I have visited a company that builds carton-folding machines, leases them out and repairs them in its own workshops. Each machine needs three AC servo motors, the smallest with a gearhead. They want 1,500 sets a year.

- **Large:** 45 Nm at standstill, 150 Nm peak, 2,000 rpm. Flange 190 mm square to IEC FF215 (spigot 180 × 4 mm, M12 bolts), plain shaft 32 × 58 mm, belt pull 1,600 N.
- **Middle:** 18 Nm, 60 Nm peak, 3,000 rpm. Flange 142 mm square to FF165 (spigot 130 × 3.5 mm, M10 bolts), plain shaft 24 × 50 mm, belt pull 900 N.
- **Geared:** 4.75 Nm, 19 Nm peak, 600 rpm, all at the output. Flange 76 mm square, pilot 70 × 18 mm, four M6 bolts on 85 mm, keyed shaft 22 × 36 mm, belt pull 1,500 N. Lost motion at most 15 arcminutes.

The belts pull at about the middle of each shaft end. Bearings must last 25,000 hours at full speed.

Behind the flange faces there is room for 450, 350 and 320 mm. Above the shaft axes there is 160, 115 and 75 mm. Mating plugs are not counted.

The large motor may weigh 45 kg and is lifted by hoist. The other two are lifted by hand, so 20 kg each at most.

The halls reach 40 °C, with paper dust and splashes: IP64. Dust blocks any grille or filter within a week.

The inverters stay. They have a 600 V DC link and block commutation, and they expect a three-phase tacho voltage, three rotor position signals on a 15 V supply, and a thermistor for the trip.

Their fitters want to change feedback parts with the motor still on the machine.

We are a motor works. Each size may have its own tools, but all three share one bench for setting the feedback.

**Design reasoning**

**Torque within the length**

Dust rules out a fan, so the heat must leave through the body's surface and the flange. An induction motor makes part of its heat in the rotor, where it has to cross the air gap or run out along the shaft. I put samarium-cobalt magnets on the rotor and the copper in the stator, against the housing.

The flanges limit the diameter, so length sets the torque. The large rotor is 108 mm across with a 140 mm stack. At 45 Nm its surface shear is 45 / (2 × 0.00128 m³) = 17.5 kPa. The middle one, 78.4 × 120 mm, works at 15.5 kPa. The small one, 31 × 70 mm, works at 9.5 kPa for 1 Nm. These are moderate for a closed motor without a fan, but the temperature rise has to be measured.

Six poles and 36 slots give two slots per pole and phase; the small stator has 18 slots. Against cogging I stagger the magnets in four, three and four rings, spaced evenly over one slot pitch. Skewing the stack instead would twist every slot that the winder has to fill.

The stacks take 280, 240 and 140 sheets of 0.5 mm electrical steel. At 1,500 sets a year each size earns its own punching die.

**Keeping hold of a hot stator**

A cast pot housing would need draft: 2° over the large housing's 186 mm is 6.5 mm to machine away. I use a sawn aluminium extrusion between two cast A356 shields. On the large and middle motors four tie rods run through hollows in the extrusion's corners; on the small one long bolts run through holes beside the stator. The rods lie in line with the mounting bolts, so I stop them short. That leaves 44 mm behind the large flange and 35 mm behind the middle one for the customer's bolts.

The stator is shrunk in at 160 °C. Aluminium outgrows steel, so the grip fades with heat. With the large housing at 110 °C, 170 × 11.4×10⁻⁶ × 90 = 0.17 mm is lost from 0.25 mm, and 0.08 mm is left. Suppose tolerances halve that. Hoop stress is then 0.04/170 × 70,000 = 16 MPa, and through a 5.5 mm wall that presses with 1.1 MPa. At a friction of 0.15 it holds about 1,000 Nm, against a peak of 150 Nm. Two pins only clock the stack as it slides in.

The shrink also widens the housing, and on the large and middle motors the stack begins 2 mm from the front shield's spigot. Their registers are therefore bored 0.5 mm over size after the stator is in, true to its bore. This costs an extra set-up, but otherwise the widening would add to the spigot's 0.04 mm of play and push the rotor off centre. The small stack stands 15 mm clear, so I leave its registers alone.

**Belt pull**

The front bearing locates the rotor, clamped by a cap whose screws are reached from the front. The rear one floats on a wave spring, as the housing grows more than the shaft.

On the large motor the pull acts 70.5 mm ahead of the front bearing, with 227.5 mm between bearings. The front one carries 1,600 × 298/227.5 = 2,100 N, plus some 60 N of rotor. A 6307 (33.2 kN) lasts (33.2/2.16)³ × 10⁶ / (60 × 2,000) = about 30,000 h. A 6207 at 27 kN would reach about 16,000 h and fail the target.

The middle motor's front bearing carries about 1,165 N at 3,000 rpm. A 6205 at 14 kN would last under 10,000 h. A 6305 is 62 mm across, which is the circle of the cap screws. The double-row 3205 keeps the 52 mm outside and, taken at 20.5 kN, gives about 30,000 h.

The shafts are C45. Bending in the grooves beside the front bearings is at most 27 MPa in the large and 36 MPa in the middle one. Even raised fourfold by the notch, 144 MPa is under the 250 MPa or so that C45 endures in rotating bending. The sleeves under the magnets are shrunk on, which needs no key: half of the large one's 0.06 mm still holds over 2,000 Nm.

**Five to one on one axis**

A spur pair of 18 and 90 teeth at module 0.8 would set the motor 43 mm off the output axis. Above the output it would stand 111 mm high against the 75 mm allowed; to the side or below it would stick out 40 mm past the flange. A planetary stage stays in line: sun 18, three planets of 27, ring 72, ratio 1 + 72/18 = 5. At an assumed 95% efficiency, 1 and 4 Nm become 4.75 and 19 Nm, with nothing to spare. The loss has to be measured, and the small stack lengthened if it is greater. At peak each sun mesh carries 4 / 0.0072 / 3 = 185 N, light work for 10 mm of case-hardened tooth: about 700 MPa on the flanks, which endure some 1,500 MPa.

The output shaft is one piece with the carrier and runs in two 32005 X tapered bearings, back to back. Bending in its thread relief is 46 MPa, and its 42CrMo4 endures more than C45. The front one sees about 2,500 N, which at 27 kN and 600 rpm gives about 70,000 h. The housing is cast steel. Over the 25 mm between the cups, aluminium would grow 0.017 mm more than the shaft for 60 K, nearly as much as the 0.02 mm of preload itself. A spacer ground to each housing's measured length sets that preload. Its force isn't in the 70,000 h. It must be worked out before release, and the preload cut if the life falls under 25,000 h.

Lost motion comes from 0.02 mm at each of two meshes and 0.01 mm in the planet bearings. The planet centre moves 0.02 + 0.01 = 0.03 mm at 18 mm radius, or 5.7 arcminutes. To hold this over a lot, the pin holes are positioned to 0.02 mm and the housings centre in the ring with 0.02 mm of play.

The sun has its own bearing and a split hub that clamps on the motor shaft. The screw is reached through a plugged hole. The motor can come off while the gearhead stays on the machine with its oil in.

**One feedback unit for three motors**

The inverters decide the signals, so an encoder is out. A six-pole magnet ring on the shaft's rear end serves a small wound tachogenerator and three Hall latches, 40° apart, which is 120° electrical. The unit is identical in all three motors, so the bench needs one fixture. Slots give 5° of adjustment each way. A pin in a keyway clocks the ring to the rotor.

On the large and small motors the phase leads pass through grommets in the rear shield; on the middle one they rise straight to a socket on the housing. The earth lead has its own screw on a bare boss. Angled M23 sockets keep the plugs low, and their 28 A pins suit 16 A and 1.2 A. The large motor draws 27 A, too close, so it gets an M50 power socket rated at 70 A.

**Assembly and repair**

The stator goes into the housing, then the rear shield. The rotor follows from the front with its bearings and front shield already on, guided against the pull of the magnets. Feedback, sockets and cover come last. Four cover screws open the feedback room from behind.

**Check against the brief**

- Flanges, spigots and shaft ends: met in size, with spigots of 180 × 4, 130 × 3.5 and 70 × 18 mm and shafts of 32 × 58, 24 × 50 and 22 × 36 mm. The IEC fits aren't in the model's tolerances yet and must be added before release.
- Torques and speeds at 40 °C: to be tested.
- Bearing life: of the 25,000 h asked, fatigue life is met at about 30,000 h on the large and middle motors. On the gearhead it isn't shown until the preload is counted. Grease life in the sealed bearings is to be tested.
- Length: met, within 450, 350 and 320 mm. The large motor is 398 mm over the rear lug and 407 mm with the eye turned lengthwise; the others are 314 and 288 mm.
- Height over the axis: met at 153.5, 102 and 67.5 mm, where 160, 115 and 75 mm are free.
- Mass: estimated at 39, 17 and 5.5 kg, to be weighed. The large motor has two lifting eyes.
- IP64: to be tested. Lip seals, O-rings and a foam gasket close the joints.
- Lost motion: 5.7 arcminutes nominal. I estimate up to 11 over a lot, to be tested.
- Inverter signals: met in kind. Levels are to be tested.
- Feedback change on the machine: partly met. The parts come out from the rear, but a new Hall board must be timed with the shaft driven from outside. Before release, the bench's timing must be made to stay in the motor when these parts are changed, and how closely a spare board repeats it has to be tested. The model doesn't have this change yet: it still lacks anything that keeps the timing in the motor.

The weak spots are the registers bored after shrinking, the spacer ground for each gearhead, and that timing job.

design.py (build123d, millimetres) builds the pieces and their assembly, and ends with product, the parts list, where each made piece names the folder of its shop programs. Its other words: bodies: what moves as one, the first standing still; joins: how the copies of a body hold; joints: a tree, each at 0 in the pose drawn; couples: gears, screws, belts and cables; cables: drawn only; order: each copy with the way it comes from, and how far; show: about six seconds of the product at work; stands: false if it is held, hung or bolted down; mounted: what a wall, door or bench holds; planet: wheels on a carrier; yearly: how many are made in a year; spec: the ratings, loads, sizes and flows of such a product; drives: what moves each axis; tolerances: datums, sizes and fits that matter, by piece. Part 1 of 3:

FILE: design.py
"""Three brushless AC servo motors of one series: 190 flange, 142 flange, and a 70 motor with planetary gearhead.

Each motor is drawn along z, from its flange face to the rear, with y up and x to the right as seen from behind.
"""
import math
from functools import cache
from types import SimpleNamespace as Sizes

from build123d import *


# ---------------------------------------------------------------- sizes of the series
STOCK = 1.5  # machining stock on castings
DRAFT = 2
LEAD_IN = 0.5
SLIP = 0.04  # play of a spigot
TIGHT = 0.04  # interference of a press fit
DOWEL_PLAY = 0.3  # a spigot centres, and a dowel only clocks
NIP = 0.15  # the front bearing stands proud of its hub, so that the cap clamps it
POLES = 6
MAGNET_ARC = 54
LAMINATION, CORE_STEEL = 0.5, "electrical steel M400-50A"  # with an insulating phosphate coat (C5), in motor and tacho
CORD, CORD_DEPTH, CORD_WIDTH = 2, 1.5, 2.7  # O-rings and their grooves
GASKET, GASKET_GAP = 1.5, 1  # closed-cell foam, and the shims that stop the cover on it
SPRING_ROOM, SPRING_BITE = 1.5, 0.2  # fitted height of the wave springs, and how far they are drawn into the bearing
RELIEF, RELIEF_DEPTH = 2, 0.3  # grinding reliefs
PITCH = {3: 0.5, 4: 0.7, 5: 0.8, 6: 1, 8: 1.25, 10: 1.5, 12: 1.75}
CLEARANCE = {3: 3.4, 4: 4.5, 5: 5.5, 6: 6.6, 8: 9}
CAP_HEAD = {3: 5.5, 4: 7, 5: 8.5, 6: 10, 8: 13}
COUNTERBORE = {3: 6, 4: 8, 5: 9.5, 6: 11, 8: 15}
NUT = {6: (10, 6, 14.2), 8: (13, 8, 17.9)}  # DIN 6923: flats, height, flange
ROD_PROUD = 0.6  # of a tie rod over its nut
SEAT_CUTTER = (100, 8)  # the seats of mounting bolts and tie nuts are open to the corners, for a side cutter of this diameter and width
CONTACT_WASHER = {3: (6, 0.5), 4: (8, 0.8), 6: (12, 1.2)}  # NF E 25-511: outside, thickness
LUG_T = 0.8
SHIM = {3: 6, 4: 8, 8: 14}  # DIN 988, outside
SEALING_RING = (5.2, 9, 1)  # DIN 7603 for M5
BEARING = {3205: (25, 52, 20.6), 6000: (10, 26, 8), 6201: (12, 32, 10), 6204: (20, 47, 14), 6206: (30, 62, 16), 6307: (35, 80, 21), 6803: (17, 26, 5), 32005: (25, 47, 15)}
DOUBLE_ROW = 3205  # it carries the middle motor's belt pull inside the circle of the cap screws
TAPER = Sizes(cup=11.5, race=37.4, angle=16, ribs=(36, 30.6))  # 32005 X: width of the cup, its smallest bore, contact angle, the cone's two ribs
CIRCLIP = {12: (11.5, 1), 25: (23.9, 1.2), 35: (33, 1.5)}  # DIN 471: groove, thickness
BORE_CIRCLIP = (27.2, 1.2, 22.6)  # DIN 472 for 26: groove, thickness, inside

LARGE = Sizes(
    name="Large", at=(0, 0, 95), side=190, corner=32,
    flange_t=10, flange_r=18, spigot=180, spigot_h=4, bolt_circle=215, bolt_hole=14, bolt_seat=26,  # IEC 60072 flange FF215, for M12
    shaft=32, shaft_l=58, centre_thread=12,  # IEC 60072 shaft end, DIN 332 centre
    plate_z=59, nut_z=63, housing_z=72, shield_z=258, cover_z=350, end_z=372,
    recess=172, floor_z=26, hub=70, hub_z=1, seal=(47, 7), ribs=16, rib=3.5, rib_z=3, neck=186, neck_rib=5, neck_blend=6,
    cap_circle=90, cap_angle=45, cap_screw=(5, 50), cap_seat=9, boss=14, plate_at=(116, 36),
    tie=8, tie_at=(76, 76), tie_l=220, cover_screw=(8, 30), pad=(85, 85, 98),
    # inside
    wall=7, web=8, skim=0.5, register=8, register_wall=6, dowel=(4, 12), earth_screw=(6, 14), void=(5.5, 7), roof=5,
    front_bearing=6307, front_z=31, abutment=4, cap=106, cap_t=7, rear_bearing=6206, rear_z=3, tacho_z=38, windows=[(0, 63, 20)], earth_at=(45, 45), earth_pad=4, earth_turn=45,
    stator=170, shrink=0.25, bore=110, stack_z=82, stack=140, slots=36, slot=(3, 5.2, 17), end_turn=32, gap=1, band=0.5, magnet=4.5, segments=4,
    shoulder=44, seat=45, tight=0.06, collar=52, lead=4, ptc=115, stator_pin=(6, 12), spring=(0.5, 4, 3), grommet=(1.5, 2))

MIDDLE = Sizes(
    name="Middle", at=(192, 55, 71), side=142, corner=20,
    flange_t=10, flange_r=12, spigot=130, spigot_h=3.5, bolt_circle=165, bolt_hole=11, bolt_seat=22,  # IEC 60072 flange FF165, for M10
    shaft=24, shaft_l=50, centre_thread=8,  # IEC 60072 shaft end, DIN 332 centre
    plate_z=47, nut_z=52, housing_z=59, shield_z=261, cover_z=306, end_z=314,
    recess=102, floor_z=20, hub=46, hub_z=2, seal=(35, 7), ribs=20, rib=2.5, rib_z=-2, rib_dish=(3, 7), groove=(109, 120, 10), bridge=18, neck=140, neck_rib=2, neck_flat=56, neck_waist=126,
    cap_circle=62, cap_angle=0, cap_screw=(5, 40), cap_seat=11, boss=12, plate_at=(102, 31),
    tie=6, tie_at=(58.3, 58.3), tie_l=230, cover_screw=(4, 12), plug_z=16, land=(40, 0.6), pry=(6, 2, -24), power_at=(18.5, 245), signal_at=(-10, 276), pad=(26, 26, 71.5),
    # inside
    wall=6, web=7, skim=0.5, register=7, register_wall=5, dowel=(4, 12), earth_screw=(4, 10), void=(4.5, 5), roof=4,
    front_bearing=DOUBLE_ROW, front_z=24.4, abutment=2.5, cap=74, cap_t=6, rear_bearing=6204, rear_z=-15, tacho_z=15, windows=[(-8, 45, 12), (14, 44, 12)], earth_at=(44, 22), earth_pad=2, earth_turn=45,
    stator=125, shrink=0.2, bore=80, stack_z=68, stack=120, slots=36, slot=(2.4, 4, 13), end_turn=25, gap=0.8, band=0.5, magnet=3.7, segments=3,
    shoulder=31, seat=33, tight=0.06, collar=39, lead=2.8, ptc=125, stator_pin=(5, 10), spring=(0.5, 3, 3), grommet=(1.5, 1.5))

GEAR = Sizes(
    at=(326, 97, 38), side=76, flange_t=7, chamfer=2.5, pilot=70, pilot_h=18, bolt_circle=85, bolt_hole=6.6,
    shaft=22, shaft_l=56, shaft_end=36, centre_thread=8, key=(6, 28, 3.5),  # DIN 6885 key: width, length, depth in the shaft
    seal=(35, 52, 7), nut_holes=(2.5, 30, 73), barrel=74, waist=(71, 17), scoop=(12, 34.5), plate_z=39, ring_z=48, input_z=71, input_t=8, neck=72,
    adapter_z=93, adapter_t=8, adapter=72, tie=(5, 40), tie_at=30.5, plug_z=28,
    # inside
    module=0.8, sun=18, planet=27, ring=72, planets=3, width=10, register=62, register_play=0.02, register_l=5, room=54, oil_port=4,
    backlash=0.01, needle_play=0.01,  # off each gear's teeth, and on the planet pins
    bearing=32005, bearing_z=(-9, 31), nut_thread=(24, 1.5), carrier=50, carrier_t=6, cheek_t=4, cheek_bore=20, pin=8, pin_end=6, needle=12, thrust=(14, 0.5),
    input_bearing=6803, input_bearing_z=71.5, input_way=23, input_seal=(20, 28, 4),
    clamp=28, clamp_z=(82, 93.5), clamp_mid=88, clamp_screw=(4, 12), clamp_at=9, slit=2, cross_slit=1, clamp_room=33, access_seat=3.5, neck_spigot=(38, 3),
    adapter_circle=49, adapter_screw=(4, 12), dowel=(3, 8))

SMALL = Sizes(
    name="Small", at=(GEAR.at[0], GEAR.at[1] + GEAR.adapter_z + GEAR.adapter_t, GEAR.at[2]), side=70, notch=21, notch_r=8,
    flange_t=7, flange_chamfer=4, housing_z=19, shield_z=140, cover_z=171, end_z=178, plate_at=(56, 2), pad=(54, 28, 37), socket_x=13.5, splay=4,
    # inside
    spigot=60, spigot_h=2.5, bolt_circle=75, bolt_hole=5.5, shaft=11, shaft_l=23, centre_thread=4,  # IEC 60072 flange FF75
    hub_z=-2.5, seal=(22, 5), cap_circle=40, cap_angle=45, cap_screw=(3, 20), cap_seat=1, tie=3, tie_at=(30.5, 16.5), tie_l=140, cover_screw=(3, 10),
    room=55, tie_way=3.8, wall=4, web=4, skim=0, register=6, register_wall=4, dowel=(2, 8), earth_screw=(3, 8),
    front_bearing=6201, front_z=6, abutment=2.5, cap=48, cap_t=5, rear_bearing=6000, rear_z=-10, tacho_z=11, windows=[(11.5, 18.3, 6), (-11.5, 18.3, 6)], earth_at=(0, 21.5), earth_pad=2, earth_turn=-90,
    stator=60, shrink=0.09, bore=32, stack_z=40, stack=70, slots=18, slot=(2, 3.4, 9), end_turn=14, gap=0.5, band=0.3, magnet=2.7, segments=4,
    shoulder=16, seat=15, tight=0.035, collar=19, lead=1.4, ptc=160, stator_pin=(2, 6), spring=(0.3, 3, 2.3), grommet=(0.75, 1))

# Each stator is shrunk into its housing at 160 C. With the housing at 110 C in service, 0.08, 0.07 and 0.03 of the shrink are left
# A stack is built to its length within one sheet, and stands 2 or more clear of the front shield's spigot
# The shrink widens the large and middle housings, so their registers are bored out by the skim once the stator is in, on a mandrel in its bore;
FRAMES = (LARGE, MIDDLE, SMALL)
for f in FRAMES:
    f.housing_l, f.shield_l, f.cover_l = f.shield_z - f.housing_z, f.cover_z - f.shield_z, f.end_z - f.cover_z - GASKET_GAP
    f.rotor = f.bore - 2 * f.gap
    f.sleeve = f.rotor - 2 * f.band - 2 * f.magnet
    f.cap_z = f.front_z + BEARING[f.front_bearing][2]
    f.raw_bore = f.stator - 3
    f.register_d = f.stator + f.skim
    f.pins_z = [f.stack_z + 8, f.stack_z + f.stack * 3 / 4]
    f.stagger = 360 / f.slots / f.segments  # from one ring of magnets to the next: a skew of one slot pitch against cogging
    f.earth_z = f.web + f.earth_pad
    f.notch_floor = f.side / 2 - f.stator_pin[1] - 0.3

# One feedback unit serves all three motors
TACHO = Sizes(stator=50, shrink=0, play=0.15, bore=25, stack=8, slots=9, slot=(2, 5, 5.5), end_turn=3.5, circle=44, swing=10, post=10, room=39,
              stub=(8, 13.5), seat=13, hub_z=-4, hub=17, hub_l=17.5, lip=(21, 2), ring=24, screw=(4, 12), pin=(2, 5), pin_z=9, keyway=(2.05, 1, 6),
              spacer=8, board=52, board_flat=18, board_hole=8.4, board_t=1.6, hall=10.3)
POSTS, TIMING_SLOT = (30, 150, 270), 3.2
SOCKET = Sizes(flange=25, flange_t=3, holes=19.8, body=22, height=30, axis=19, barrel=21.5, thread=23, mouth=32, long=24, short=13, bore=18, way=13, neck=(17, 8), seal=(15, 1.5))  # M23 x 1
POWER = Sizes(at=301, side=84, lower=15, height=33.5, split=-7, axis=28, barrel=55, barrel_end=-39, thread=50, mouth=-59, bore=42, way=44,
              screws=(35.5, 36.5), screw=(4, 35), signal=(-19.5, 13.5), pin=3.6, pin_circle=23, seal=(52, 2))  # M50 coupling thread
EYE = Sizes(thread=10, shank=17, outer=45, inner=25, collar=25, collar_h=8, height=45, front=(0, 15, 96), rear=(0, 384, 87), turn=(-12, -5))  # DIN 580 M10
EYE_LUG = Sizes(side=30, past=14, room=40)  # on the large cover: its section, how far it runs past the eye, and the seat in which the ring can turn
PLATE = Sizes(length=74, height=28, t=0.5, rivets=63, rivet=(2, 4))
PLUG = Sizes(shield=(12, 1.5, 17, 2.5, 6), gear=(8, 1, 12, 4, 5), access=(5, 0.8, 7, 2.5, 5))  # thread, pitch, head, its height, length


# ---------------------------------------------------------------- helpers
def polar(r, angle):
    return r * math.cos(math.radians(angle)), r * math.sin(math.radians(angle))


def circle_of(d, count, start=0):
    return [polar(d / 2, start + 360 * k / count) for k in range(count)]


def corners(x, y):
    return [(x, y), (-x, y), (-x, -y), (x, -y)]


def lean(depth):
    return abs(depth) * math.tan(math.radians(DRAFT))


def rounded(points, plane=Plane.XY):
    """A face through (x, y) or (x, y, corner radius)."""
    with BuildSketch(plane) as sketch:
        with BuildLine():
            for (a, m, b), (following, _, _) in zip(bends := corner_arcs(points), bends[1:] + bends[:1]):
                if m:
                    ThreePointArc(a, m, b)
                if math.dist(b, following) > 1e-6:
                    Line(b, following)
        make_face()
    return sketch.sketch


def corner_arcs(points):
    """Start, middle and end of each corner's arc; a sharp corner has no middle."""
    arcs = []
    for before, p, after in zip(points[-1:] + points[:-1], points, points[1:] + points[:1]):
        if len(p) < 3 or not p[2]:
            arcs.append((p[:2], None, p[:2]))
            continue
        c = Vector(p[:2])
        u, v = (Vector(before[:2]) - c).normalized(), (Vector(after[:2]) - c).normalized()
        half = math.radians(u.get_angle(v)) / 2
        three = c + u * (p[2] / math.tan(half)), c + (u + v).normalized() * (p[2] / math.sin(half) - p[2]), c + v * (p[2] / math.tan(half))
        arcs.append(tuple((q.X, q.Y) for q in three))
    return arcs


def section(points):
    """Half a section through the axis, as (r, z)."""
    return rounded(points, Plane.XZ)


def tube(inner, outer, z0, z1):
    return section([(inner / 2, z0), (outer / 2, z0), (outer / 2, z1), (inner / 2, z1)])


def swept(path, r, z):
    """What a lathe takes off: all between a path and the corner (r, z) in the air."""
    points = [*path, (r, path[-1][1]), (r, z), (path[0][0], z)]
    return section([p for p, q in zip(points, points[1:] + points[:1]) if math.dist(p[:2], q[:2]) > 1e-6])


def square(side, r=0, chamfer=0):
    h = side / 2
    if not chamfer:
        return [(x, y, r) for x, y in corners(h, h)]
    return fourfold([(h, h - chamfer, r), (h - chamfer, h, r)])


def fourfold(quarter):
    return [(x * c - y * s, x * s + y * c, *r) for c, s in ((1, 0), (0, 1), (-1, 0), (0, -1)) for x, y, *r in quarter]


def outline(f):
    """The section of a motor's body."""
    if f is not SMALL:
        return square(f.side, f.corner)
    return fourfold([(f.side / 2, f.notch, 1.5), (f.notch, f.notch, f.notch_r), (f.notch, f.side / 2, 1.5)])


def hole(at, way, d, depth, **kind):
    """A machined hole. kind: through, tap (with pitch), ream, flat, cbore (d, depth), csk (d) with its cone, and jig if it is drilled in one."""
    h = Sizes(**{**dict(at=tuple(at), way=tuple(way), d=d, depth=depth, through=False, tap=False, ream=False, flat=False, cbore=None, csk=None, cone=90, jig=False, pitch=PITCH.get(d)), **kind})
    h.drill = round(d - h.pitch, 1) if h.tap else round(d - 0.2, 1) if h.ream else d
    h.drilled = depth + (0 if h.through else 2 * h.pitch if h.tap else 1 if h.ream and not h.jig else 0)
    h.point = 118 if h.jig else 140
    return h


def hole_section(h):
    r, tip = h.d / 2, 0 if h.flat or h.through else h.drill / 2 * math.tan(math.radians(90 - h.point / 2))
    if h.cbore:
        mouth = [(h.cbore[0] / 2, -1), (h.cbore[0] / 2, h.cbore[1]), (r, h.cbore[1])]
    elif h.csk:
        mouth = [(h.csk / 2, -0.01), (h.csk / 2, 0), (r, (h.csk / 2 - r) / math.tan(math.radians(h.cone / 2)))]
    else:
        mouth = [(r, -0.01)]
    end = [(r, h.depth)] + ([(h.drill / 2, h.depth), (h.drill / 2, h.drilled)] if h.drilled > h.depth else [])
    return section([(0, mouth[0][1]), *mouth, *end, (0, h.drilled + tip)])


def bores(holes):
    """The solids that a list of holes takes out."""
    return [Plane(h.at, z_dir=h.way) * Solid.revolve(hole_section(h).face(), 360, Axis.Z) for h in holes]


def cord_groove(d, z):
    """An O-ring's groove in a spigot, about z."""
    return tube(d - 2 * CORD_DEPTH, d + 1, z - CORD_WIDTH / 2, z + CORD_WIDTH / 2)


FRONT, REAR, UP, DOWN, LEFT, RIGHT = (0, 0, -1), (0, 0, 1), (0, 1, 0), (0, -1, 0), (1, 0, 0), (-1, 0, 0)


def dowel_at(f):
    return 0, -(f.side + f.stator) / 4


def eye_hole(x, seat, z, face=EYE.collar + 2, sunk=STOCK):
    """The thread of a lifting eye, spot-faced for its collar."""
    return hole((x, seat + sunk, z), DOWN, EYE.thread, sunk + EYE.shank + 2.5, tap=True, cbore=(face, sunk))


def socket_holes(x, top, z, depth, way_depth):
    """Four M3 and the lead way under an M23 socket."""
    return [hole((x, top, z), DOWN, SOCKET.way, way_depth, flat=True, csk=SOCKET.way + 1),
            *(hole((x + u, top, z + v), DOWN, 3, depth, tap=True) for u, v in corners(SOCKET.holes / 2, SOCKET.holes / 2))]


# ---------------------------------------------------------------- front shields
def front_paths(f):
    """The turned faces of a front shield, each as the tool runs along it."""
    d, outer, _ = BEARING[f.front_bearing]
    c, far, rear, register = LEAD_IN, f.side * 0.72, f.housing_z + f.register, (f.register_d - SLIP) / 2
    seal_r, seal_z = f.seal[0] / 2, f.hub_z + f.seal[1] + 0.5
    ring = f.seal[0] / 2 - 2 if f is SMALL else f.recess / 2 - 2
    return Sizes(
        flange=[(ring, -f.spigot_h), (f.spigot / 2 - c, -f.spigot_h), (f.spigot / 2, c - f.spigot_h), (f.spigot / 2, 0), (far, 0)],
        seal=[(seal_r + c, f.hub_z), (seal_r, f.hub_z + c), (seal_r, seal_z), (d / 2 + 1.5, seal_z)],
        joint=[(register - f.register_wall - 2, rear), (register - 1, rear), (register, rear - 1.5), (register, f.housing_z), (far, f.housing_z)],
        bearing=[(f.cap / 2 + 1, f.cap_z - NIP), (outer / 2 + c, f.cap_z - NIP), (outer / 2, f.cap_z - NIP - c), (outer / 2, f.front_z), (outer / 2 - f.abutment, f.front_z),
                 (outer / 2 - f.abutment, f.front_z - 2), (d / 2 + 1.5, f.front_z - 2), (d / 2 + 1.5, seal_z - c)],
        cord_z=f.housing_z + f.register / 2 - 0.5)


@cache
def front_casting(name):
    f = FRAME[name]
    d, outer, _ = BEARING[f.front_bearing]
    room, rear, back = f.stator / 2 - f.register_wall, f.housing_z + f.register + STOCK, f.cap_z + STOCK
    with BuildPart() as shield:
        # flange, neck and the plate that meets the housing
        if f is SMALL:
            extrude(rounded(square(f.side, 1, f.flange_chamfer), Plane.XY.offset(-STOCK)), f.flange_t + STOCK, taper=1)
            extrude(rounded(outline(f), Plane.XY.offset(-STOCK)), f.housing_z + 2 * STOCK, taper=1)
        else:
            far, waist = f.side * 0.7, f.neck / 2 if f is LARGE else f.side * 0.4
            extrude(rounded(square(f.side, f.flange_r), Plane.XY.offset(-STOCK)), f.floor_z + STOCK)
            extrude(rounded(outline(f), Plane.XY.offset(f.floor_z)), f.housing_z + STOCK - f.floor_z)
            # the slides' draft on the faces of the neck
            cast, blend = f.flange_t + 0.5, f.neck_blend if f is LARGE else 0
            revolve(section([(waist, cast + lean(far - waist), blend), (far, cast), (far, f.plate_z), (waist, f.plate_z - lean(far - waist), blend)]), Axis.Z, mode=Mode.SUBTRACT)
            with BuildSketch(Plane.XY.offset(f.flange_t)):
                if f is MIDDLE:
                    with BuildLine():
                        points = fourfold([(f.neck / 2, -f.neck_flat / 2), (f.neck / 2, f.neck_flat / 2), polar(f.neck_waist / 2, 45)])
                        for k in range(0, 12, 3):
                            Line(points[k], points[k + 1])
                            ThreePointArc(points[k + 1], points[k + 2], points[(k + 3) % 12])
                    make_face()
                Rectangle(f.side, f.neck_rib)
                Rectangle(f.neck_rib, f.side)
            extrude(amount=f.plate_z - f.flange_t)
        # spigots, front and rear
        nose = -f.spigot_h - STOCK
        revolve(section([(0, nose), (f.spigot / 2 + STOCK, nose), (f.spigot / 2 + STOCK + lean(f.spigot_h), -STOCK), (0, -STOCK)]), Axis.Z)
        revolve(section([(0, f.housing_z), (f.register_d / 2 + STOCK + lean(rear - f.housing_z), f.housing_z), (f.register_d / 2 + STOCK, rear), (0, rear)]), Axis.Z)
        # room for the end turns, round the bearing hub
        if f is SMALL:
            revolve(section([(0, rear), (0, back), (room - lean(rear - back), back), (room, rear)]), Axis.Z, mode=Mode.SUBTRACT)
        else:
            floor = f.floor_z + f.web
            revolve(section([(0, rear), (0, back), (f.cap / 2 - 1, back), (f.cap / 2 - 1 + lean(back - floor), floor, 3), (room - lean(rear - floor), floor, 3), (room, rear)]), Axis.Z, mode=Mode.SUBTRACT)
            # ribbed recess in the face
            mouth = f.recess / 2
            revolve(section([(0, nose), (mouth, nose), (mouth - lean(f.floor_z - nose), f.floor_z, 2), (f.hub / 2 + lean(f.floor_z), f.floor_z, 2), (f.hub / 2, f.hub_z), (0, f.hub_z)]), Axis.Z, mode=Mode.SUBTRACT)
            if f is MIDDLE:
                inner, outer_d, depth = f.groove
                revolve(section([(inner / 2, nose), (outer_d / 2, nose), (outer_d / 2 - lean(depth - nose), depth), (inner / 2 + lean(depth - nose), depth)]), Axis.Z, mode=Mode.SUBTRACT)
                with BuildSketch(Plane.XY.offset(nose)):
                    with PolarLocations((inner + outer_d) / 4, 4, 45):
                        Rectangle((outer_d - inner) / 2 + 3, f.bridge)
                extrude(amount=depth - nose + 1, taper=-DRAFT / 2)
            start, end = f.hub / 2 - 2, (f.groove[1] if f is MIDDLE else f.recess) / 2 + 1
            with BuildSketch(Plane.XY.offset(f.rib_z)):
                angles = [360 * k / f.ribs for k in range(f.ribs) if f is LARGE or k % (f.ribs // 4)]
                with Locations([Location(polar((start + end) / 2, a), a) for a in angles]):
                    Rectangle(end - start, f.rib)
            extrude(amount=f.floor_z - f.rib_z + 1, taper=-1.2)
            if f is MIDDLE:  # the ribs lie behind the hub's face, clear of a pulley, and sweep up to the rim
                z, sweep = f.rib_dish
                revolve(section([(f.hub / 2 + lean(nose), nose), (mouth - 1.5, nose), (mouth - 1.5, z, sweep), (f.hub / 2 + 0.3, z), (f.hub / 2 + 0.3, f.hub_z), (0, f.hub_z), (0, nose)]), Axis.Z, mode=Mode.SUBTRACT)
            # bosses for the bearing cap's screws, and on the large motor four spare ones
            top = f.hub_z + 0.5 if f is LARGE else f.cap_seat - 1
            with BuildSketch(Plane.XY.offset(top)):
                with PolarLocations(f.cap_circle / 2, 8 if f is LARGE else 4):
                    Circle(f.boss / 2)
            extrude(amount=f.floor_z - top + 1, taper=-DRAFT)
            with BuildSketch(Plane.XY.offset(top + 1)):
                with PolarLocations((f.cap_circle + f.hub) / 4 - 2, 8 if f is LARGE else 4):
                    Rectangle((f.cap_circle - f.hub) / 2, f.boss * 0.6)
            extrude(amount=f.floor_z - top, taper=-DRAFT)
        if f is LARGE:  # seat of the lifting eye, with a boss under it
            x, z, top = EYE.front
            with BuildSketch(Plane.XY.offset(f.rib_z + 2)):
                with Locations((x, top - EYE.shank + 1)):
                    RectangleRounded(EYE.thread + 6, 18, 4)
            extrude(amount=f.floor_z - f.rib_z - 1, taper=-DRAFT)
            with BuildSketch(Plane((x, top + 1, z), z_dir=DOWN)):
                Circle(EYE.collar / 2)
            extrude(amount=6, taper=-DRAFT)
        # cored way for the shaft
        r = d / 2
        revolve(section([(0, nose), (r + lean(f.front_z - nose) / 2, nose), (r - lean(f.front_z - nose) / 2, f.front_z - 3.5), (outer / 2 - f.abutment - STOCK, f.front_z - 3.5 + 3), (outer / 2 - 3, back + 0.1), (0, back + 0.1)]), Axis.Z, mode=Mode.SUBTRACT)
    return shield.part


def front_holes(f):
    m = f.cap_screw[0]
    top, seat = f.cap_seat - 1 if f is MIDDLE else f.hub_z, f.cap_seat + (0 if f is SMALL else SEALING_RING[2])
    holes = [hole((x, y, 0), REAR, f.bolt_hole, f.flange_t, through=True, csk=f.bolt_hole + 1, jig=f is LARGE) for x, y in circle_of(f.bolt_circle, 4, 45)]
    holes += [hole((x, y, top), REAR, CLEARANCE[m], f.cap_z - top, through=True, cbore=(COUNTERBORE[m], seat - top)) for x, y in circle_of(f.cap_circle, 4, f.cap_angle)]
    if f is SMALL:
        holes += [hole((x, y, 0), REAR, CLEARANCE[f.tie], f.housing_z, through=True, cbore=(COUNTERBORE[f.tie], tie_seat(f))) for x, y in corners(*f.tie_at)]
    else:
        holes += [hole((x, y, f.housing_z), FRONT, CLEARANCE[f.tie], f.housing_z - f.plate_z, through=True, jig=f is LARGE) for x, y in corners(*f.tie_at)]
    if f is LARGE:
        holes += [hole((x, y, top), REAR, 9, 14) for x, y in circle_of(f.cap_circle, 4)]
        x, z, y = EYE.front
        holes.append(eye_hole(x, y, z))
    return holes + [hole((*dowel_at(f), f.housing_z), FRONT, f.dowel[0] + DOWEL_PLAY, f.dowel[1] / 2, jig=f is LARGE)]


def tie_seat(f):
    """Depth of the small motor's tie bolt heads: they reach two diameters into the rear shield."""
    return f.shield_z + 2 * f.tie - f.tie_l


def rod_end(f):
    """Where a tie rod ends in the rear shield. Its other end leaves room for a mounting bolt: 44 behind the large flange, 35 behind the middle one."""
    return f.shield_z + 2 * f.tie if f is SMALL else f.nut_z - NUT[f.tie][1] - ROD_PROUD + f.tie_l


def corner_seats(f):
    """The flat seats of mounting bolts and tie nuts: the circle of the cutter's centres, and where its two cuts begin."""
    return f.bolt_circle - f.bolt_seat + SEAT_CUTTER[0], (f.flange_t, f.nut_z - SEAT_CUTTER[1])


def front_shield(f):
    paths = front_paths(f)
    with BuildPart() as shield:
        add(front_casting(f.name))
        revolve(swept(paths.flange, f.side, -10), Axis.Z, mode=Mode.SUBTRACT)
        revolve(swept(paths.seal, 0, -10), Axis.Z, mode=Mode.SUBTRACT)
        revolve(swept(paths.joint, f.side, f.housing_z + 20), Axis.Z, mode=Mode.SUBTRACT)
        revolve(swept(paths.bearing, 0, f.housing_z + 20), Axis.Z, mode=Mode.SUBTRACT)
        revolve(cord_groove(f.register_d, paths.cord_z), Axis.Z, mode=Mode.SUBTRACT)
        if f is not SMALL:
            circle, levels = corner_seats(f)
            with BuildSketch(*(Plane.XY.offset(z) for z in levels)):
                with PolarLocations(circle / 2, 4, 45):
                    Circle(SEAT_CUTTER[0] / 2)
            extrude(amount=SEAT_CUTTER[1], mode=Mode.SUBTRACT)
        add(bores(front_holes(f)), mode=Mode.SUBTRACT)
    return shield.part


# ---------------------------------------------------------------- housings
def housing_voids(f):
    """The hollows of the extrusion, through which the tie rods run."""
    if f is SMALL:
        return []
    wall, r = f.void
    h, inner = f.side / 2 - wall, f.stator / 2 + wall
    with BuildSketch() as voids:
        RectangleRounded(2 * h, 2 * h, f.corner - wall)
        Circle(inner, mode=Mode.SUBTRACT)
        fillet([v for v in voids.vertices() if abs(math.hypot(v.X, v.Y) - inner) < 1e-3 and abs(max(abs(v.X), abs(v.Y)) - h) < 1e-3], r)
    return voids.sketch.faces()


def housing_paths(f):
    r, seat, stop = f.register_d / 2, f.stator / 2, f.stack_z + f.stack - f.housing_z
    back, lead_in = f.housing_l - f.register - 1, [(r, f.register + 0.5), (seat, f.register + 1.5)] if f.skim else []
    return Sizes(seat=[(r + 0.6, 0), (r, 1.5), *lead_in, (seat, stop), (f.raw_bore / 2, stop)], register=[(r + 0.6, f.housing_l), (r, f.housing_l - 1.5), (r, back), (f.raw_bore / 2, back)])


def housing_holes(f):
    z, y = f.plate_at
    holes = [hole((-f.side / 2, y, z - f.housing_z + s * PLATE.rivets / 2), LEFT, PLATE.rivet[0] - 0.1, PLATE.rivet[1] - 0.4, jig=True) for s in (-1, 1)]
    holes += [hole((*dowel_at(f), z), way, f.dowel[0] - 0.02, f.dowel[1] / 2 + 1, ream=True, jig=True) for z, way in ((0, REAR), (f.housing_l, FRONT))]
    holes += [hole((0, -f.side / 2, z - f.housing_z), UP, f.stator_pin[0] - 0.02, (f.side - f.raw_bore) / 2, ream=True, through=True, jig=True) for z in f.pins_z]
    if f is MIDDLE:
        holes += socket_holes(f.power_at[0], f.side / 2, f.power_at[1] - f.housing_z, 6, 16)
    return holes


def housing(f):
    paths = housing_paths(f)
    with BuildPart() as tube_:
        with BuildSketch():
            add(rounded(outline(f)))
            Circle(f.raw_bore / 2, mode=Mode.SUBTRACT)
            if f is SMALL:
                with Locations(corners(*f.tie_at)):
                    Circle(f.tie_way / 2, mode=Mode.SUBTRACT)
            else:
                add(housing_voids(f), mode=Mode.SUBTRACT)
        extrude(amount=f.housing_l)
        revolve(swept(paths.seat, 0, -1), Axis.Z, mode=Mode.SUBTRACT)
        revolve(swept(paths.register, 0, f.housing_l + 1), Axis.Z, mode=Mode.SUBTRACT)
        add(bores(housing_holes(f)), mode=Mode.SUBTRACT)
    return tube_.part


# ---------------------------------------------------------------- rear shields, covers and gaskets
def rear_room(f):
    """The mouth of the feedback room: the corners stay full for the tie rods and cover screws, and the roof is thick enough for blind threads under the sockets."""
    h = f.side / 2 - f.wall
    octagon = square(2 * h, f.wall * 2, 2 * h - 2 * f.tie_at[0] + (f.tie / 2 + f.wall) * math.sqrt(2))
    return [(x + math.copysign(f.roof, x), y - f.roof, r) if y == h else (x, y, r) for x, y, r in octagon]


def room_sketch(f, plane):
    if f is not SMALL:
        return rounded(rear_room(f), plane)
    with BuildSketch(plane) as room:
        Circle(f.room / 2)
    return room.sketch


def rear_paths(f):
    """The turned faces of a rear shield; z = 0 is its joint with the housing."""
    d, outer, width = BEARING[f.rear_bearing]
    c, far, register, nose = LEAD_IN, f.side * 0.72, (f.register_d - SLIP) / 2, f.rear_z - 1
    floor, way = f.rear_z + width + SPRING_ROOM, min(d, 14) / 2 + 2
    back, seat = floor + 1 + f.wall if f is LARGE else f.web, (TACHO.stator + TACHO.play) / 2
    return Sizes(
        joint=[(register - f.register_wall - 2, -f.register), (register - 1, -f.register), (register, 1.5 - f.register), (register, 0), (far, 0)],
        bearing=[(outer / 2 + c, nose), (outer / 2 + 0.01, nose + c), (outer / 2 + 0.01, floor), (outer / 2 - 4, floor), (outer / 2 - 4, floor + 1), (way, floor + 1), (way, back + 1)],
        tacho=[(seat + c, f.tacho_z + 3), (seat, f.tacho_z + 3 - c), (seat, f.tacho_z), (TACHO.room / 2 - 1, f.tacho_z)],
        cord_z=0.5 - f.register / 2, nose=nose, floor=floor, way=way, back=back)


def pad_at(f):
    """Middle of the machined pad on which a rear shield's sockets seal, as (x, z)."""
    return {"Large": (0, POWER.at - LARGE.shield_z), "Middle": (MIDDLE.signal_at[0], MIDDLE.signal_at[1] - MIDDLE.shield_z), "Small": (0, SMALL.pad[1] / 2)}[f.name]


@cache
def rear_casting(name):
    f = FRAME[name]
    paths, (_, outer, _) = rear_paths(f), BEARING[f.rear_bearing]
    top, nose, hub, room = f.shield_l + STOCK, -f.register - STOCK, outer / 2 + f.wall, f.stator / 2 - f.register_wall
    back = paths.back
    with BuildPart() as shield:
        extrude(rounded(outline(f), Plane.XY.offset(-STOCK)), top + STOCK)
        if f is SMALL:  # pad for the two sockets
            width, length, height = f.pad
            extrude(rounded([(x, y + (height + 1 + f.notch - 3) / 2, 1) for x, y in corners(width / 2, (height + 1 - f.notch + 3) / 2)], Plane.XY.offset(-STOCK)), length + STOCK)
        else:
            with BuildSketch(Plane((pad_at(f)[0], f.pad[2] + 1, pad_at(f)[1]), x_dir=LEFT, z_dir=DOWN)):
                RectangleRounded(*f.pad[:2], 1)
            extrude(amount=f.pad[2] + 2 - f.side / 2, taper=-DRAFT)
        if f is MIDDLE:  # land round the plug
            with BuildSketch(Plane.XY.offset(-STOCK)):
                with Locations((-f.side / 2, 0)):
                    Rectangle(2 * f.land[1], f.land[0])
            extrude(amount=top + STOCK)
        extrude(room_sketch(f, Plane.XY.offset(top)), f.web - top, taper=1, mode=Mode.SUBTRACT)
        # spigot
        revolve(section([(room + lean(nose), nose), (f.register_d / 2 + STOCK, nose), (f.register_d / 2 + STOCK + lean(f.register), -STOCK), (f.register_d / 2 + STOCK, 0), (room, 0)]), Axis.Z)
        revolve(section([(0, nose), (room + lean(nose), nose), (room, 0), (0, 0)]), Axis.Z, mode=Mode.SUBTRACT)
        # bearing hub
        if paths.nose < 0:
            revolve(section([(0, paths.nose), (hub, paths.nose), (hub + lean(paths.nose), 0), (0, 0)]), Axis.Z)
        if back > f.web:
            revolve(section([(0, f.web), (hub + lean(back), f.web), (hub, back, 3), (0, back)]), Axis.Z)
        # three posts carry the tachogenerator
        with BuildSketch(Plane.XY.offset(f.tacho_z + 3)):
            with PolarLocations((TACHO.room + TACHO.post) / 2, 3, POSTS[0]):
                Circle(TACHO.post / 2)
        extrude(amount=f.web - 1 - f.tacho_z - 3, taper=-DRAFT)
        # boss for the earth screw
        with BuildSketch(Plane.XY.offset(f.earth_z + 1)):
            with Locations(f.earth_at):
                Circle(f.earth_screw[0] + 0.5)
        extrude(amount=-f.earth_pad - 2, taper=-DRAFT)
        # cored seat and shaft way
        start = min(paths.nose, 0) - 0.1
        revolve(section([(0, start), (outer / 2 - STOCK, start), (outer / 2 - STOCK - lean(paths.floor - start), paths.floor - STOCK), (paths.way - STOCK, paths.floor - STOCK), (paths.way - STOCK - 0.5, back + 0.1), (0, back + 0.1)]), Axis.Z, mode=Mode.SUBTRACT)
    return shield.part


def rear_holes(f):
    (m, length), jig = f.cover_screw, f is LARGE
    holes = [hole((x, y, 0), REAR, f.tie, rod_end(f) - f.shield_z + 2 * PITCH[f.tie], tap=True, jig=jig) for x, y in corners(*f.tie_at)]
    holes += [hole((*dowel_at(f), 0), REAR, f.dowel[0] + DOWEL_PLAY, f.dowel[1] / 2, jig=jig),
              *(hole((x, y, 0), REAR, d, f.web, through=True, jig=jig) for x, y, d in f.windows),
              hole((*f.earth_at, 0), REAR, f.earth_screw[0], f.earth_z + 1, tap=True, through=True, jig=jig),
              hole((*f.earth_at, f.earth_z + 1), FRONT, 2 * f.earth_screw[0] + 2, 1, flat=True)]  # the earth lug's face, which stays bare
    holes += [hole((x, y, f.shield_l), FRONT, m, length - cover_seat(f) + 2 * PITCH[m], tap=True, jig=jig) for x, y in corners(*f.tie_at)]
    holes += [hole((*polar(TACHO.circle / 2, a), f.tacho_z), FRONT, 3, 5.5, tap=True, jig=f is not SMALL) for a in POSTS]
    top, (x, z) = f.pad[2], pad_at(f)
    if f is LARGE:
        holes.append(hole((x, top, z), DOWN, POWER.way, top - f.side / 2 + f.wall + f.roof + 3, flat=True))
        holes += [hole((x, top, z + s * POWER.screws[1]), DOWN, POWER.screw[0], 7.5, tap=True) for x in (-POWER.screws[0], 0, POWER.screws[0]) for s in (-1, 1)]
    if f is MIDDLE:
        holes += socket_holes(x, top, z, 6, f.wall + f.roof + 2.5)
        d, pitch, head, *_ = PLUG.shield
        holes.append(hole((-f.side / 2, 0, f.plug_z), LEFT, d, f.wall + 1.5, tap=True, pitch=pitch, through=True, cbore=(head + 1, 1)))
    if f is SMALL:
        for s in (-1, 1):
            holes += socket_holes(s * f.socket_x, top, z, 6, 17)
    return holes


def rear_shield(f):
    paths = rear_paths(f)
    with BuildPart() as shield:
        add(rear_casting(f.name))
        revolve(swept(paths.joint, f.side, -30), Axis.Z, mode=Mode.SUBTRACT)
        revolve(swept(paths.bearing, 0, -30), Axis.Z, mode=Mode.SUBTRACT)
        revolve(cord_groove(f.register_d, paths.cord_z), Axis.Z, mode=Mode.SUBTRACT)
        revolve(swept(paths.tacho, 0, f.tacho_z + 4), Axis.Z, mode=Mode.SUBTRACT)
        split(bisect_by=Plane.XY.offset(f.shield_l), keep=Keep.BOTTOM)
        split(bisect_by=Plane((0, f.pad[2], 0), z_dir=UP), keep=Keep.BOTTOM)
        add(bores(rear_holes(f)), mode=Mode.SUBTRACT)
    return shield.part


def cover_seat(f):
    """Height of the screws' seats over the cover's joint face."""
    return f.cover_l - f.cover_screw[0] - 0.2


@cache
def cover_casting(name):
    f = FRAME[name]
    with BuildPart() as lid:
        extrude(rounded(outline(f), Plane.XY.offset(-STOCK)), f.cover_l + STOCK, taper=1)
        extrude(room_sketch(f, Plane.XY.offset(-STOCK)), f.cover_l + STOCK - min(f.wall, f.cover_l - 3), taper=DRAFT, mode=Mode.SUBTRACT)
        if f is MIDDLE:  # the corners step down under the screw heads
            with BuildSketch(Plane.XY.offset(cover_seat(f) + 0.5)):
                with Locations(corners(f.side / 2, f.side / 2)):
                    Circle(f.corner + 4)
            extrude(amount=f.cover_l, taper=-5, mode=Mode.SUBTRACT)
            width, depth, y = f.pry  # notch in the edge, to lever the cover off
            with BuildSketch(Plane.XY.offset(-STOCK)):
                with Locations((-f.side / 2, y)):
                    Rectangle(2 * depth, width)
            extrude(amount=f.cover_l + STOCK, taper=-1, mode=Mode.SUBTRACT)
        if f is LARGE:  # lug for the rear lifting eye
            with BuildSketch(Plane.XY.offset(f.cover_l)):
                with Locations((EYE.rear[0], EYE.rear[2] + 2 * STOCK - EYE_LUG.side / 2)):
                    RectangleRounded(EYE_LUG.side, EYE_LUG.side, 2)
            extrude(amount=EYE.rear[1] + EYE_LUG.past - f.end_z, taper=DRAFT)
    return lid.part


def cover_holes(f):
    m = f.cover_screw[0]
    top = cover_seat(f) + 0.5 if f is MIDDLE else f.cover_l
    holes = [hole((x, y, top), FRONT, CLEARANCE[m], top, through=True, cbore=(COUNTERBORE[m], top - cover_seat(f))) for x, y in corners(*f.tie_at)]
    if f is LARGE:
        x, z, y = EYE.rear
        holes.append(eye_hole(x, y, z - f.cover_z - GASKET_GAP, EYE_LUG.room, f.side / 2 - y))
    return holes


def cover(f):
    with BuildPart() as lid:
        add(cover_casting(f.name))
        split(bisect_by=Plane.XY, keep=Keep.TOP)
        add(bores(cover_holes(f)), mode=Mode.SUBTRACT)
    return lid.part


def gasket_outline(f):
    """On the small motor the gasket passes inside the shims; on the others it has holes for them."""
    if f is not SMALL:
        return outline(f)
    r, h = SHIM[f.cover_screw[0]] / 2 + 0.2, f.side / 2
    x, y = f.tie_at[0] - r, f.tie_at[1] - r
    quarter = [(h, y, 1), (x, y, r), (x, f.notch, 0), (f.notch, f.notch, 6), (f.notch, h, 1.5)]
    half = quarter + [(-u, v, bend) for u, v, bend in quarter[::-1]]
    return half + [(-u, -v, bend) for u, v, bend in half]


def gasket_holes(f):
    return [(x, y, SHIM[f.cover_screw[0]] + 0.4) for x, y in corners(*f.tie_at) if f is not SMALL]


def gasket(f):
    with BuildPart() as seal:
        with BuildSketch():
            add(rounded(gasket_outline(f)))
            add(room_sketch(f, Plane.XY), mode=Mode.SUBTRACT)
            for x, y, d in gasket_holes(f):
                with Locations((x, y)):
                    Circle(d / 2, mode=Mode.SUBTRACT)
        extrude(amount=GASKET)
    return seal.part


def make_rating_plate():
    with BuildPart() as plate:
        with BuildSketch():
            RectangleRounded(PLATE.length, PLATE.height, 2)
            with GridLocations(PLATE.rivets, 0, 2, 1):
                Circle(PLATE.rivet[0] / 2 + 0.1, mode=Mode.SUBTRACT)
        extrude(amount=PLATE.t)
    return plate.part


# ---------------------------------------------------------------- stators
def slot_outline(f, opening=True):
    """A half-closed slot on +x between parallel teeth, with a round bottom."""
    mouth, width, depth = f.slot
    r, tip = f.bore / 2, 0.4 * mouth + 0.4
    shoulder, bottom = r + tip + (width - mouth) / 3, r + depth
    wide = width / 2 + (bottom - shoulder) * math.tan(math.pi / f.slots) * (f is not TACHO)
    neck = [(r - 1, mouth / 2), (r + tip, mouth / 2)] if opening else []
    half = [*neck, (shoulder, width / 2), (bottom, wide, 0.7 * wide)]
    return [(x, -y, *rest) for x, y, *rest in half] + half[::-1]


def first_slot(f):
    """In a motor a tooth stands at the bottom, where the notch narrows the yoke."""
    return 90 if f is TACHO else 90 + 180 / f.slots


def notch_outline(f):
    """The notch runs along two pins in the housing, which clock the stator as it slides in."""
    w, out = f.stator_pin[0] / 2 + 0.1, f.stator / 2 + 1
    return [(-w, -out), (w, -out), (w, -f.notch_floor), (-w, -f.notch_floor)]


def tacho_slots():
    """End centres of the three slots, in tacho stator and Hall board, by which the timing is set."""
    return [(polar(TACHO.circle / 2, a - TACHO.swing / 2), polar(TACHO.circle / 2, a + TACHO.swing / 2)) for a in POSTS]


def lamination(f):
    with BuildPart() as plate:
        with BuildSketch():
            Circle((f.stator + f.shrink) / 2)
            Circle(f.bore / 2, mode=Mode.SUBTRACT)
            with PolarLocations(0, f.slots, first_slot(f)):
                add(rounded(slot_outline(f)), mode=Mode.SUBTRACT)
            if f is TACHO:
                for a, b in tacho_slots():
                    SlotCenterPoint(((a[0] + b[0]) / 2, (a[1] + b[1]) / 2), b, TIMING_SLOT, mode=Mode.SUBTRACT)
            else:
                add(rounded(notch_outline(f)), mode=Mode.SUBTRACT)
        extrude(amount=LAMINATION)
    return plate.part


def turns_of(f):
    """Inner and outer radius of the laced end turns."""
    return f.bore / 2 + (0.6 if f is TACHO else 1.2), f.bore / 2 + f.slot[2] + (0.2 if f is TACHO else 0.5)


def winding(f):
    """The three phases in star: coil sides in their liners, and both rings of end turns."""
    inner, outer = turns_of(f)
    cuff, r = f.end_turn / 7, min(outer - inner, f.end_turn * 6 / 7) * 0.4
    with BuildPart() as coils:
        with BuildSketch(Plane.XY.offset(-cuff - r)):
            with PolarLocations(0, f.slots, first_slot(f)):
                add(rounded(slot_outline(f, opening=False)))
        extrude(amount=f.stack + 2 * (cuff + r))
        for z0, z1 in ((-f.end_turn, -cuff), (f.stack + cuff, f.stack + f.end_turn)):
            revolve(section([(inner, z0, r), (outer, z0, r), (outer, z1, r), (inner, z1, r)]), Axis.Z)
    return coils.part


# ---------------------------------------------------------------- rotors
def shaft_steps(f):
    """Each diameter from the tip to the rear: (d, z of its end, ground)."""
    front, (rear, _, width) = BEARING[f.front_bearing][0], BEARING[f.rear_bearing]
    rear_z, stub_z = f.shield_z + f.rear_z, f.shield_z + f.tacho_z + TACHO.hub_z + TACHO.seat - TACHO.stub[1]
    steps = [(f.shaft, 0, True), (front + 0.01, f.cap_z, True), (f.shoulder, f.stack_z - 8, False), (f.collar, f.stack_z - 2, False),
             (f.seat + f.tight, f.stack_z + f.stack, True), (f.shoulder - 2, rear_z, False)]
    steps += [(rear + 0.01, stub_z, True)] if f is SMALL else [(rear + 0.01, rear_z + width + 0.5, True), (14, stub_z, False)]
    return steps + [(TACHO.stub[0] - 0.02, stub_z + TACHO.stub[1], True)]


def stepped(start, steps, edge=LEAD_IN):
    """The outline of a shaft as (r, z), with a chamfer on every step."""
    points, z, before = [], start, 0
    for (d, end, _), after in zip(steps, [s[0] for s in steps[1:]] + [0]):
        c0, c1 = (min(1 if d > 20 else edge, (d - other) / 4, (end - z) / 3) for other in (before, after))
        points += [(d / 2 - c0, z), (d / 2, z + c0)] if d > before else [(d / 2, z)]
        points += [(d / 2, end - c1), (d / 2 - c1, end)] if d > after else [(d / 2, end)]
        z, before = end, d
    return points


def reliefs(start, steps, width=RELIEF):
    """Grinding reliefs, where a ground diameter meets a shoulder: (d, z0, z1)."""
    out, z = [], start
    for k, (d, end, ground) in enumerate(steps):
        if ground and k and steps[k - 1][0] > d:
            out.append((d - 2 * RELIEF_DEPTH, z, z + width))
        if ground and k + 1 < len(steps) and steps[k + 1][0] > d:
            out.append((d - 2 * RELIEF_DEPTH, end - width, end))
        z = end
    return out


def shaft_grooves(f):
    groove, thickness = CIRCLIP[BEARING[f.front_bearing][0]]
    return reliefs(-f.shaft_l, shaft_steps(f)) + [(groove, f.front_z - thickness - 0.1, f.front_z)]


def centre_hole(f):
    m = f.centre_thread
    return hole((0, 0, -f.shaft_l), REAR, m, 2.3 * m, tap=True, csk=round(1.35 * m, 1), cone=60)


def shaft_holes(f):
    return [centre_hole(f), hole((0, 0, shaft_steps(f)[-1][1]), FRONT, TACHO.screw[0], 10, tap=True, csk=5, cone=60)]


def shaft(f):
    steps = shaft_steps(f)
    with BuildPart() as rod:
        revolve(section([(0, -f.shaft_l), *stepped(-f.shaft_l, steps), (0, steps[-1][1])]), Axis.Z)
        for d, z0, z1 in shaft_grooves(f):
            revolve(tube(d, d + 4, z0, z1), Axis.Z, mode=Mode.SUBTRACT)
        # keyway for the tacho hub's pin; the jig in which the magnets are glued takes its angle from it too
        width, depth, length = TACHO.keyway
        with BuildSketch(Plane((0, TACHO.stub[0] / 2 - depth, steps[-1][1]), x_dir=REAR, z_dir=UP)):
            SlotOverall(2 * length, width)
        extrude(amount=depth, mode=Mode.SUBTRACT)
        add(bores(shaft_holes(f)), mode=Mode.SUBTRACT)
    return rod.part


def bush(outside, bore, z0, z1):
    """A turned ring: its outside as (r, z), and a bore with lead-ins."""
    r, c = bore / 2, LEAD_IN
    return section([*outside, (r + c, z1), (r, z1 - c), (r, z0 + c), (r + c, z0)])


def sleeve_outside(f):
    """The rotor's steel sleeve is shrunk on, and the magnets are laid against its lip."""
    r, lip = f.sleeve / 2, f.sleeve / 2 + f.magnet - 1
    return [(lip, -2), (lip, 0), (r, 0), (r, f.stack - LEAD_IN), (r - LEAD_IN, f.stack)]


def sleeve(f):
    with BuildPart() as iron:
        revolve(bush(sleeve_outside(f), f.seat, -2, f.stack), Axis.Z)
    return iron.part


def magnet(f):
    with BuildPart() as arc:
        r0, r1, length = f.sleeve / 2 + 0.03, f.sleeve / 2 + f.magnet, f.stack / f.segments
        revolve(section([(r0 + 0.4, 0), (r1, 0), (r1, length), (r0, length), (r0, 0.4)]), Axis.Z, MAGNET_ARC)
    return arc.part


def cap_paths(f):
    """The cap that clamps the front bearing's outer ring."""
    outer = BEARING[f.front_bearing][1]
    return Sizes(outside=[(f.cap / 2 - LEAD_IN, 0), (f.cap / 2, LEAD_IN), (f.cap / 2, f.cap_t - LEAD_IN), (f.cap / 2 - LEAD_IN, f.cap_t)],
                 bore=[(outer / 2 - f.abutment, 0), (outer / 2 - f.abutment, 1), (f.shoulder / 2 + 0.5, 1), (f.shoulder / 2 + 0.5, f.cap_t)])


def cap_holes(f):
    return [hole((x, y, 0), REAR, f.cap_screw[0], f.cap_t, tap=True, through=True) for x, y in circle_of(f.cap_circle, 4, f.cap_angle)]


def bearing_cap(f):
    paths = cap_paths(f)
    with BuildPart() as cap:
        revolve(section(paths.outside + paths.bore[::-1]), Axis.Z)
        add(bores(cap_holes(f)), mode=Mode.SUBTRACT)
    return cap.part


# ---------------------------------------------------------------- feedback
TACHO_HUB = [(TACHO.lip[0] / 2, 0), (TACHO.lip[0] / 2, TACHO.lip[1]), (TACHO.hub / 2, TACHO.lip[1]), (TACHO.hub / 2, TACHO.hub_l - LEAD_IN), (TACHO.hub / 2 - LEAD_IN, TACHO.hub_l)]
# the hub is drawn onto the end of the shaft; its pin clocks it there, and clocks its ring in the magnetising fixture
TACHO_BORE = [(TACHO.stub[0] / 2 + LEAD_IN, 0), (TACHO.stub[0] / 2, LEAD_IN), (TACHO.stub[0] / 2, TACHO.seat), (CLEARANCE[4] / 2, TACHO.seat), (CLEARANCE[4] / 2, TACHO.hub_l)]
TACHO_HOLES = [hole((0, TACHO.hub / 2, TACHO.pin_z), DOWN, TACHO.pin[0] - 0.02, (TACHO.hub - TACHO.stub[0]) / 2 + 0.5, ream=True, through=True, jig=True)]


def make_tacho_hub():
    with BuildPart() as hub:
        revolve(section(TACHO_HUB + TACHO_BORE[::-1]), Axis.Z)
        add(bores(TACHO_HOLES), mode=Mode.SUBTRACT)
    return hub.part


def make_hall_board():
    with BuildPart() as board:
        with BuildSketch():
            Circle(TACHO.board / 2)
            with PolarLocations(TACHO.board_flat + 10, 3, 90):
                Rectangle(20, TACHO.board, mode=Mode.SUBTRACT)
            Circle(TACHO.board_hole / 2, mode=Mode.SUBTRACT)
            for a, b in tacho_slots():
                SlotCenterPoint(((a[0] + b[0]) / 2, (a[1] + b[1]) / 2), b, TIMING_SLOT, mode=Mode.SUBTRACT)
        extrude(amount=TACHO.board_t)
    return board.part


# ---------------------------------------------------------------- gearhead; z = 0 is its flange face
g = GEAR
g.teeth_z = g.ring_z + g.register_l + 0.5
g.orbit = g.module * (g.sun + g.planet)
g.ratio = 1 + g.ring / g.sun
g.carrier_z = g.teeth_z - g.thrust[1] - 0.1 - g.carrier_t
g.cheek_z = g.teeth_z + g.width + g.thrust[1] + 0.1
g.motor_z = g.adapter_z + g.adapter_t
g.input_stop = g.input_bearing_z + BEARING[g.input_bearing][2]
g.seal_z = g.input_stop + 1
g.keyway = g.key[0] - TIGHT / 2  # P9
g.spigot = g.register - g.register_play  # g6 in the ring's H6: the two spigots centre ring and sun on the carrier
g.planet_bore = g.needle - TIGHT / 2  # N6, which sizes the drawn cup of the HK0810
g.dowel_at = (0, -(g.register + g.barrel) / 4)


def flank(teeth, thickness, r):
    """Half the angle, in degrees, that an involute tooth of 20 degrees spans at radius r."""
    pitch = g.module * teeth / 2
    base, involute = pitch * math.cos(math.radians(20)), lambda a: math.tan(a) - a
    return math.degrees(thickness / 2 / pitch + involute(math.radians(20)) - involute(math.acos(min(base / r, 1))))


def tooth_form(teeth, internal=False):
    """Radii and half angles along a flank, from the inside out. A ring's gaps have the form of teeth."""
    pitch, m = g.module * teeth / 2, g.module
    thickness = math.pi * m / 2 + (g.backlash if internal else -g.backlash)
    low, high = (pitch - 0.8 * m, pitch + 1.25 * m) if internal else (pitch - 1.25 * m, pitch + m)
    start = max(low, pitch * math.cos(math.radians(20)))
    radii = ([low] if start > low else []) + [start + (high - start) * (k / 5) ** (1 if internal else 1.5) for k in range(6)]
    return [(r, flank(teeth, thickness, r)) for r in radii]

def gear_outline(teeth, z, internal=False):
    form, step = tooth_form(teeth, internal), 360 / teeth
    (low, foot), (high, tip), edges = form[0], form[-1], []
    for a in (k * step for k in range(teeth)):
        for s in (-1, 1):
            points = [polar(r, a + s * half) for r, half in form]
            edges += [Edge.make_spline([Vector(p) for p in points[-6:]])] + [Edge.make_line(*points[:2])] * (len(points) > 6)
        edges.append(Edge.make_three_point_arc(polar(high, a - tip), polar(high, a), polar(high, a + tip)))
        edges.append(Edge.make_three_point_arc(polar(low, a + foot), polar(low, a + step / 2), polar(low, a + step - foot)))
    with BuildSketch(Plane.XY.offset(z)) as gear:
        make_face(edges)
    return gear.sketch


def gear_housing_paths():
    c, far, seat, register = LEAD_IN, g.side * 0.72, (BEARING[g.bearing][1] - TIGHT / 2) / 2, g.spigot / 2
    seal_z, stop, end = g.seal[2] + 0.5 - g.pilot_h, g.bearing_z[0] + BEARING[g.bearing][2], g.ring_z + g.register_l
    return Sizes(
        pilot=[(seat - 5, -g.pilot_h), (g.pilot / 2 - 1.5, -g.pilot_h), (g.pilot / 2, 4 - g.pilot_h), (g.pilot / 2, 0), (far, 0)],
        front=[(g.seal[1] / 2 + c, -g.pilot_h), (g.seal[1] / 2, c - g.pilot_h), (g.seal[1] / 2, seal_z), (seat + c, seal_z), (seat, seal_z + c), (seat, stop), (seat - 3, stop), (seat - 3, g.bearing_z[1] + c)],
        joint=[(seat - 5, end), (register - 0.5, end), (register, end - 0.8), (register, g.ring_z), (far, g.ring_z)],
        rear=[(g.room / 2, end), (g.room / 2, g.carrier_z - 1), (seat + c, g.carrier_z - 1), (seat, g.carrier_z - 1 - c), (seat, g.bearing_z[1]), (seat - 3, g.bearing_z[1])],
        cord_z=g.ring_z + g.register_l / 2 - 0.3)


@cache
def gear_housing_casting():
    nose, end, bore = -g.pilot_h - STOCK, g.ring_z + g.register_l + STOCK, BEARING[g.bearing][1] / 2 - 3 - STOCK
    with BuildPart() as case:
        extrude(rounded(square(g.side, 1, g.chamfer), Plane.XY.offset(-STOCK)), g.flange_t + STOCK)
        extrude(rounded(square(g.side, 1, g.chamfer), Plane.XY.offset(g.plate_z)), g.ring_z + STOCK - g.plate_z)
        with BuildSketch(Plane.XY.offset(g.flange_t)):
            Circle(g.barrel / 2)
            with PolarLocations(g.scoop[1] + g.scoop[0], 4, 45):  # room for the heads of the mounting screws
                Circle(g.scoop[0], mode=Mode.SUBTRACT)
        extrude(amount=g.plate_z - g.flange_t)
        waist, step = g.waist[0] / 2, g.waist[1]
        revolve(section([(waist, g.flange_t, 1), (g.side, g.flange_t), (g.side, step + 1), (g.barrel / 2, step + 1), (waist, step - 1)]), Axis.Z, mode=Mode.SUBTRACT)
        revolve(section([(0, nose), (g.pilot / 2 + STOCK, nose), (g.pilot / 2 + STOCK + lean(g.pilot_h), -STOCK), (0, -STOCK)]), Axis.Z)
        revolve(section([(0, g.ring_z), (g.register / 2 + STOCK + lean(end - g.ring_z), g.ring_z), (g.register / 2 + STOCK, end), (0, end)]), Axis.Z)
        revolve(section([(0, nose), (bore - 1.5, nose), (bore, end), (0, end)]), Axis.Z, mode=Mode.SUBTRACT)
    return case.part


def gear_housing_holes():
    d, pitch, head, height, length = PLUG.gear
    return [*(hole((x, y, 0), REAR, g.bolt_hole, g.flange_t, through=True) for x, y in circle_of(g.bolt_circle, 4, 45)),
            *(hole((x, y, g.ring_z), FRONT, g.tie[0], g.ring_z - g.plate_z, tap=True, through=True) for x, y in corners(g.tie_at, g.tie_at)),
            hole((*g.dowel_at, g.ring_z), FRONT, g.dowel[0] - 0.02, g.dowel[1] / 2 + 1, ream=True),
            hole((-g.barrel / 2, 0, g.plug_z), LEFT, d, height + length + 1.5 * pitch, tap=True, pitch=pitch, flat=True, cbore=(head + 2, height)),
            hole((-g.barrel / 2, 0, g.plug_z), LEFT, g.oil_port, (g.barrel - BEARING[g.bearing][1]) / 2 + 4, through=True)]


def make_gear_housing():
    paths = gear_housing_paths()
    with BuildPart() as case:
        add(gear_housing_casting())
        revolve(swept(paths.pilot, g.side, -30), Axis.Z, mode=Mode.SUBTRACT)
        revolve(swept(paths.front, 0, -30), Axis.Z, mode=Mode.SUBTRACT)
        revolve(swept(paths.joint, g.side, g.input_z), Axis.Z, mode=Mode.SUBTRACT)
        revolve(swept(paths.rear, 0, g.input_z), Axis.Z, mode=Mode.SUBTRACT)
        revolve(cord_groove(g.register, paths.cord_z), Axis.Z, mode=Mode.SUBTRACT)
        add(bores(gear_housing_holes()), mode=Mode.SUBTRACT)
    return case.part


def ring_paths():
    r, tips = g.register / 2, tooth_form(g.ring, True)[0][0]
    return Sizes(outside=[(g.barrel / 2 - LEAD_IN, g.ring_z), (g.barrel / 2, g.ring_z + LEAD_IN), (g.barrel / 2, g.input_z - LEAD_IN), (g.barrel / 2 - LEAD_IN, g.input_z)],
                 front=[(r + 0.4, g.ring_z), (r, g.ring_z + 1), (r, g.teeth_z), (tips, g.teeth_z), (tips, g.teeth_z + g.width)],
                 rear=[(r + 0.4, g.input_z), (r, g.input_z - 1), (r, g.teeth_z + g.width), (tips, g.teeth_z + g.width)])


RING_HOLES = [hole((*g.dowel_at, g.ring_z), REAR, g.dowel[0] + DOWEL_PLAY, g.dowel[1] / 2, jig=True)]


def make_ring_gear():
    paths = ring_paths()
    with BuildPart() as ring:
        revolve(section(paths.outside + paths.rear + paths.front[-2::-1]), Axis.Z)
        extrude(gear_outline(g.ring, g.teeth_z, internal=True), g.width, mode=Mode.SUBTRACT)
        add(bores(RING_HOLES), mode=Mode.SUBTRACT)
    return ring.part
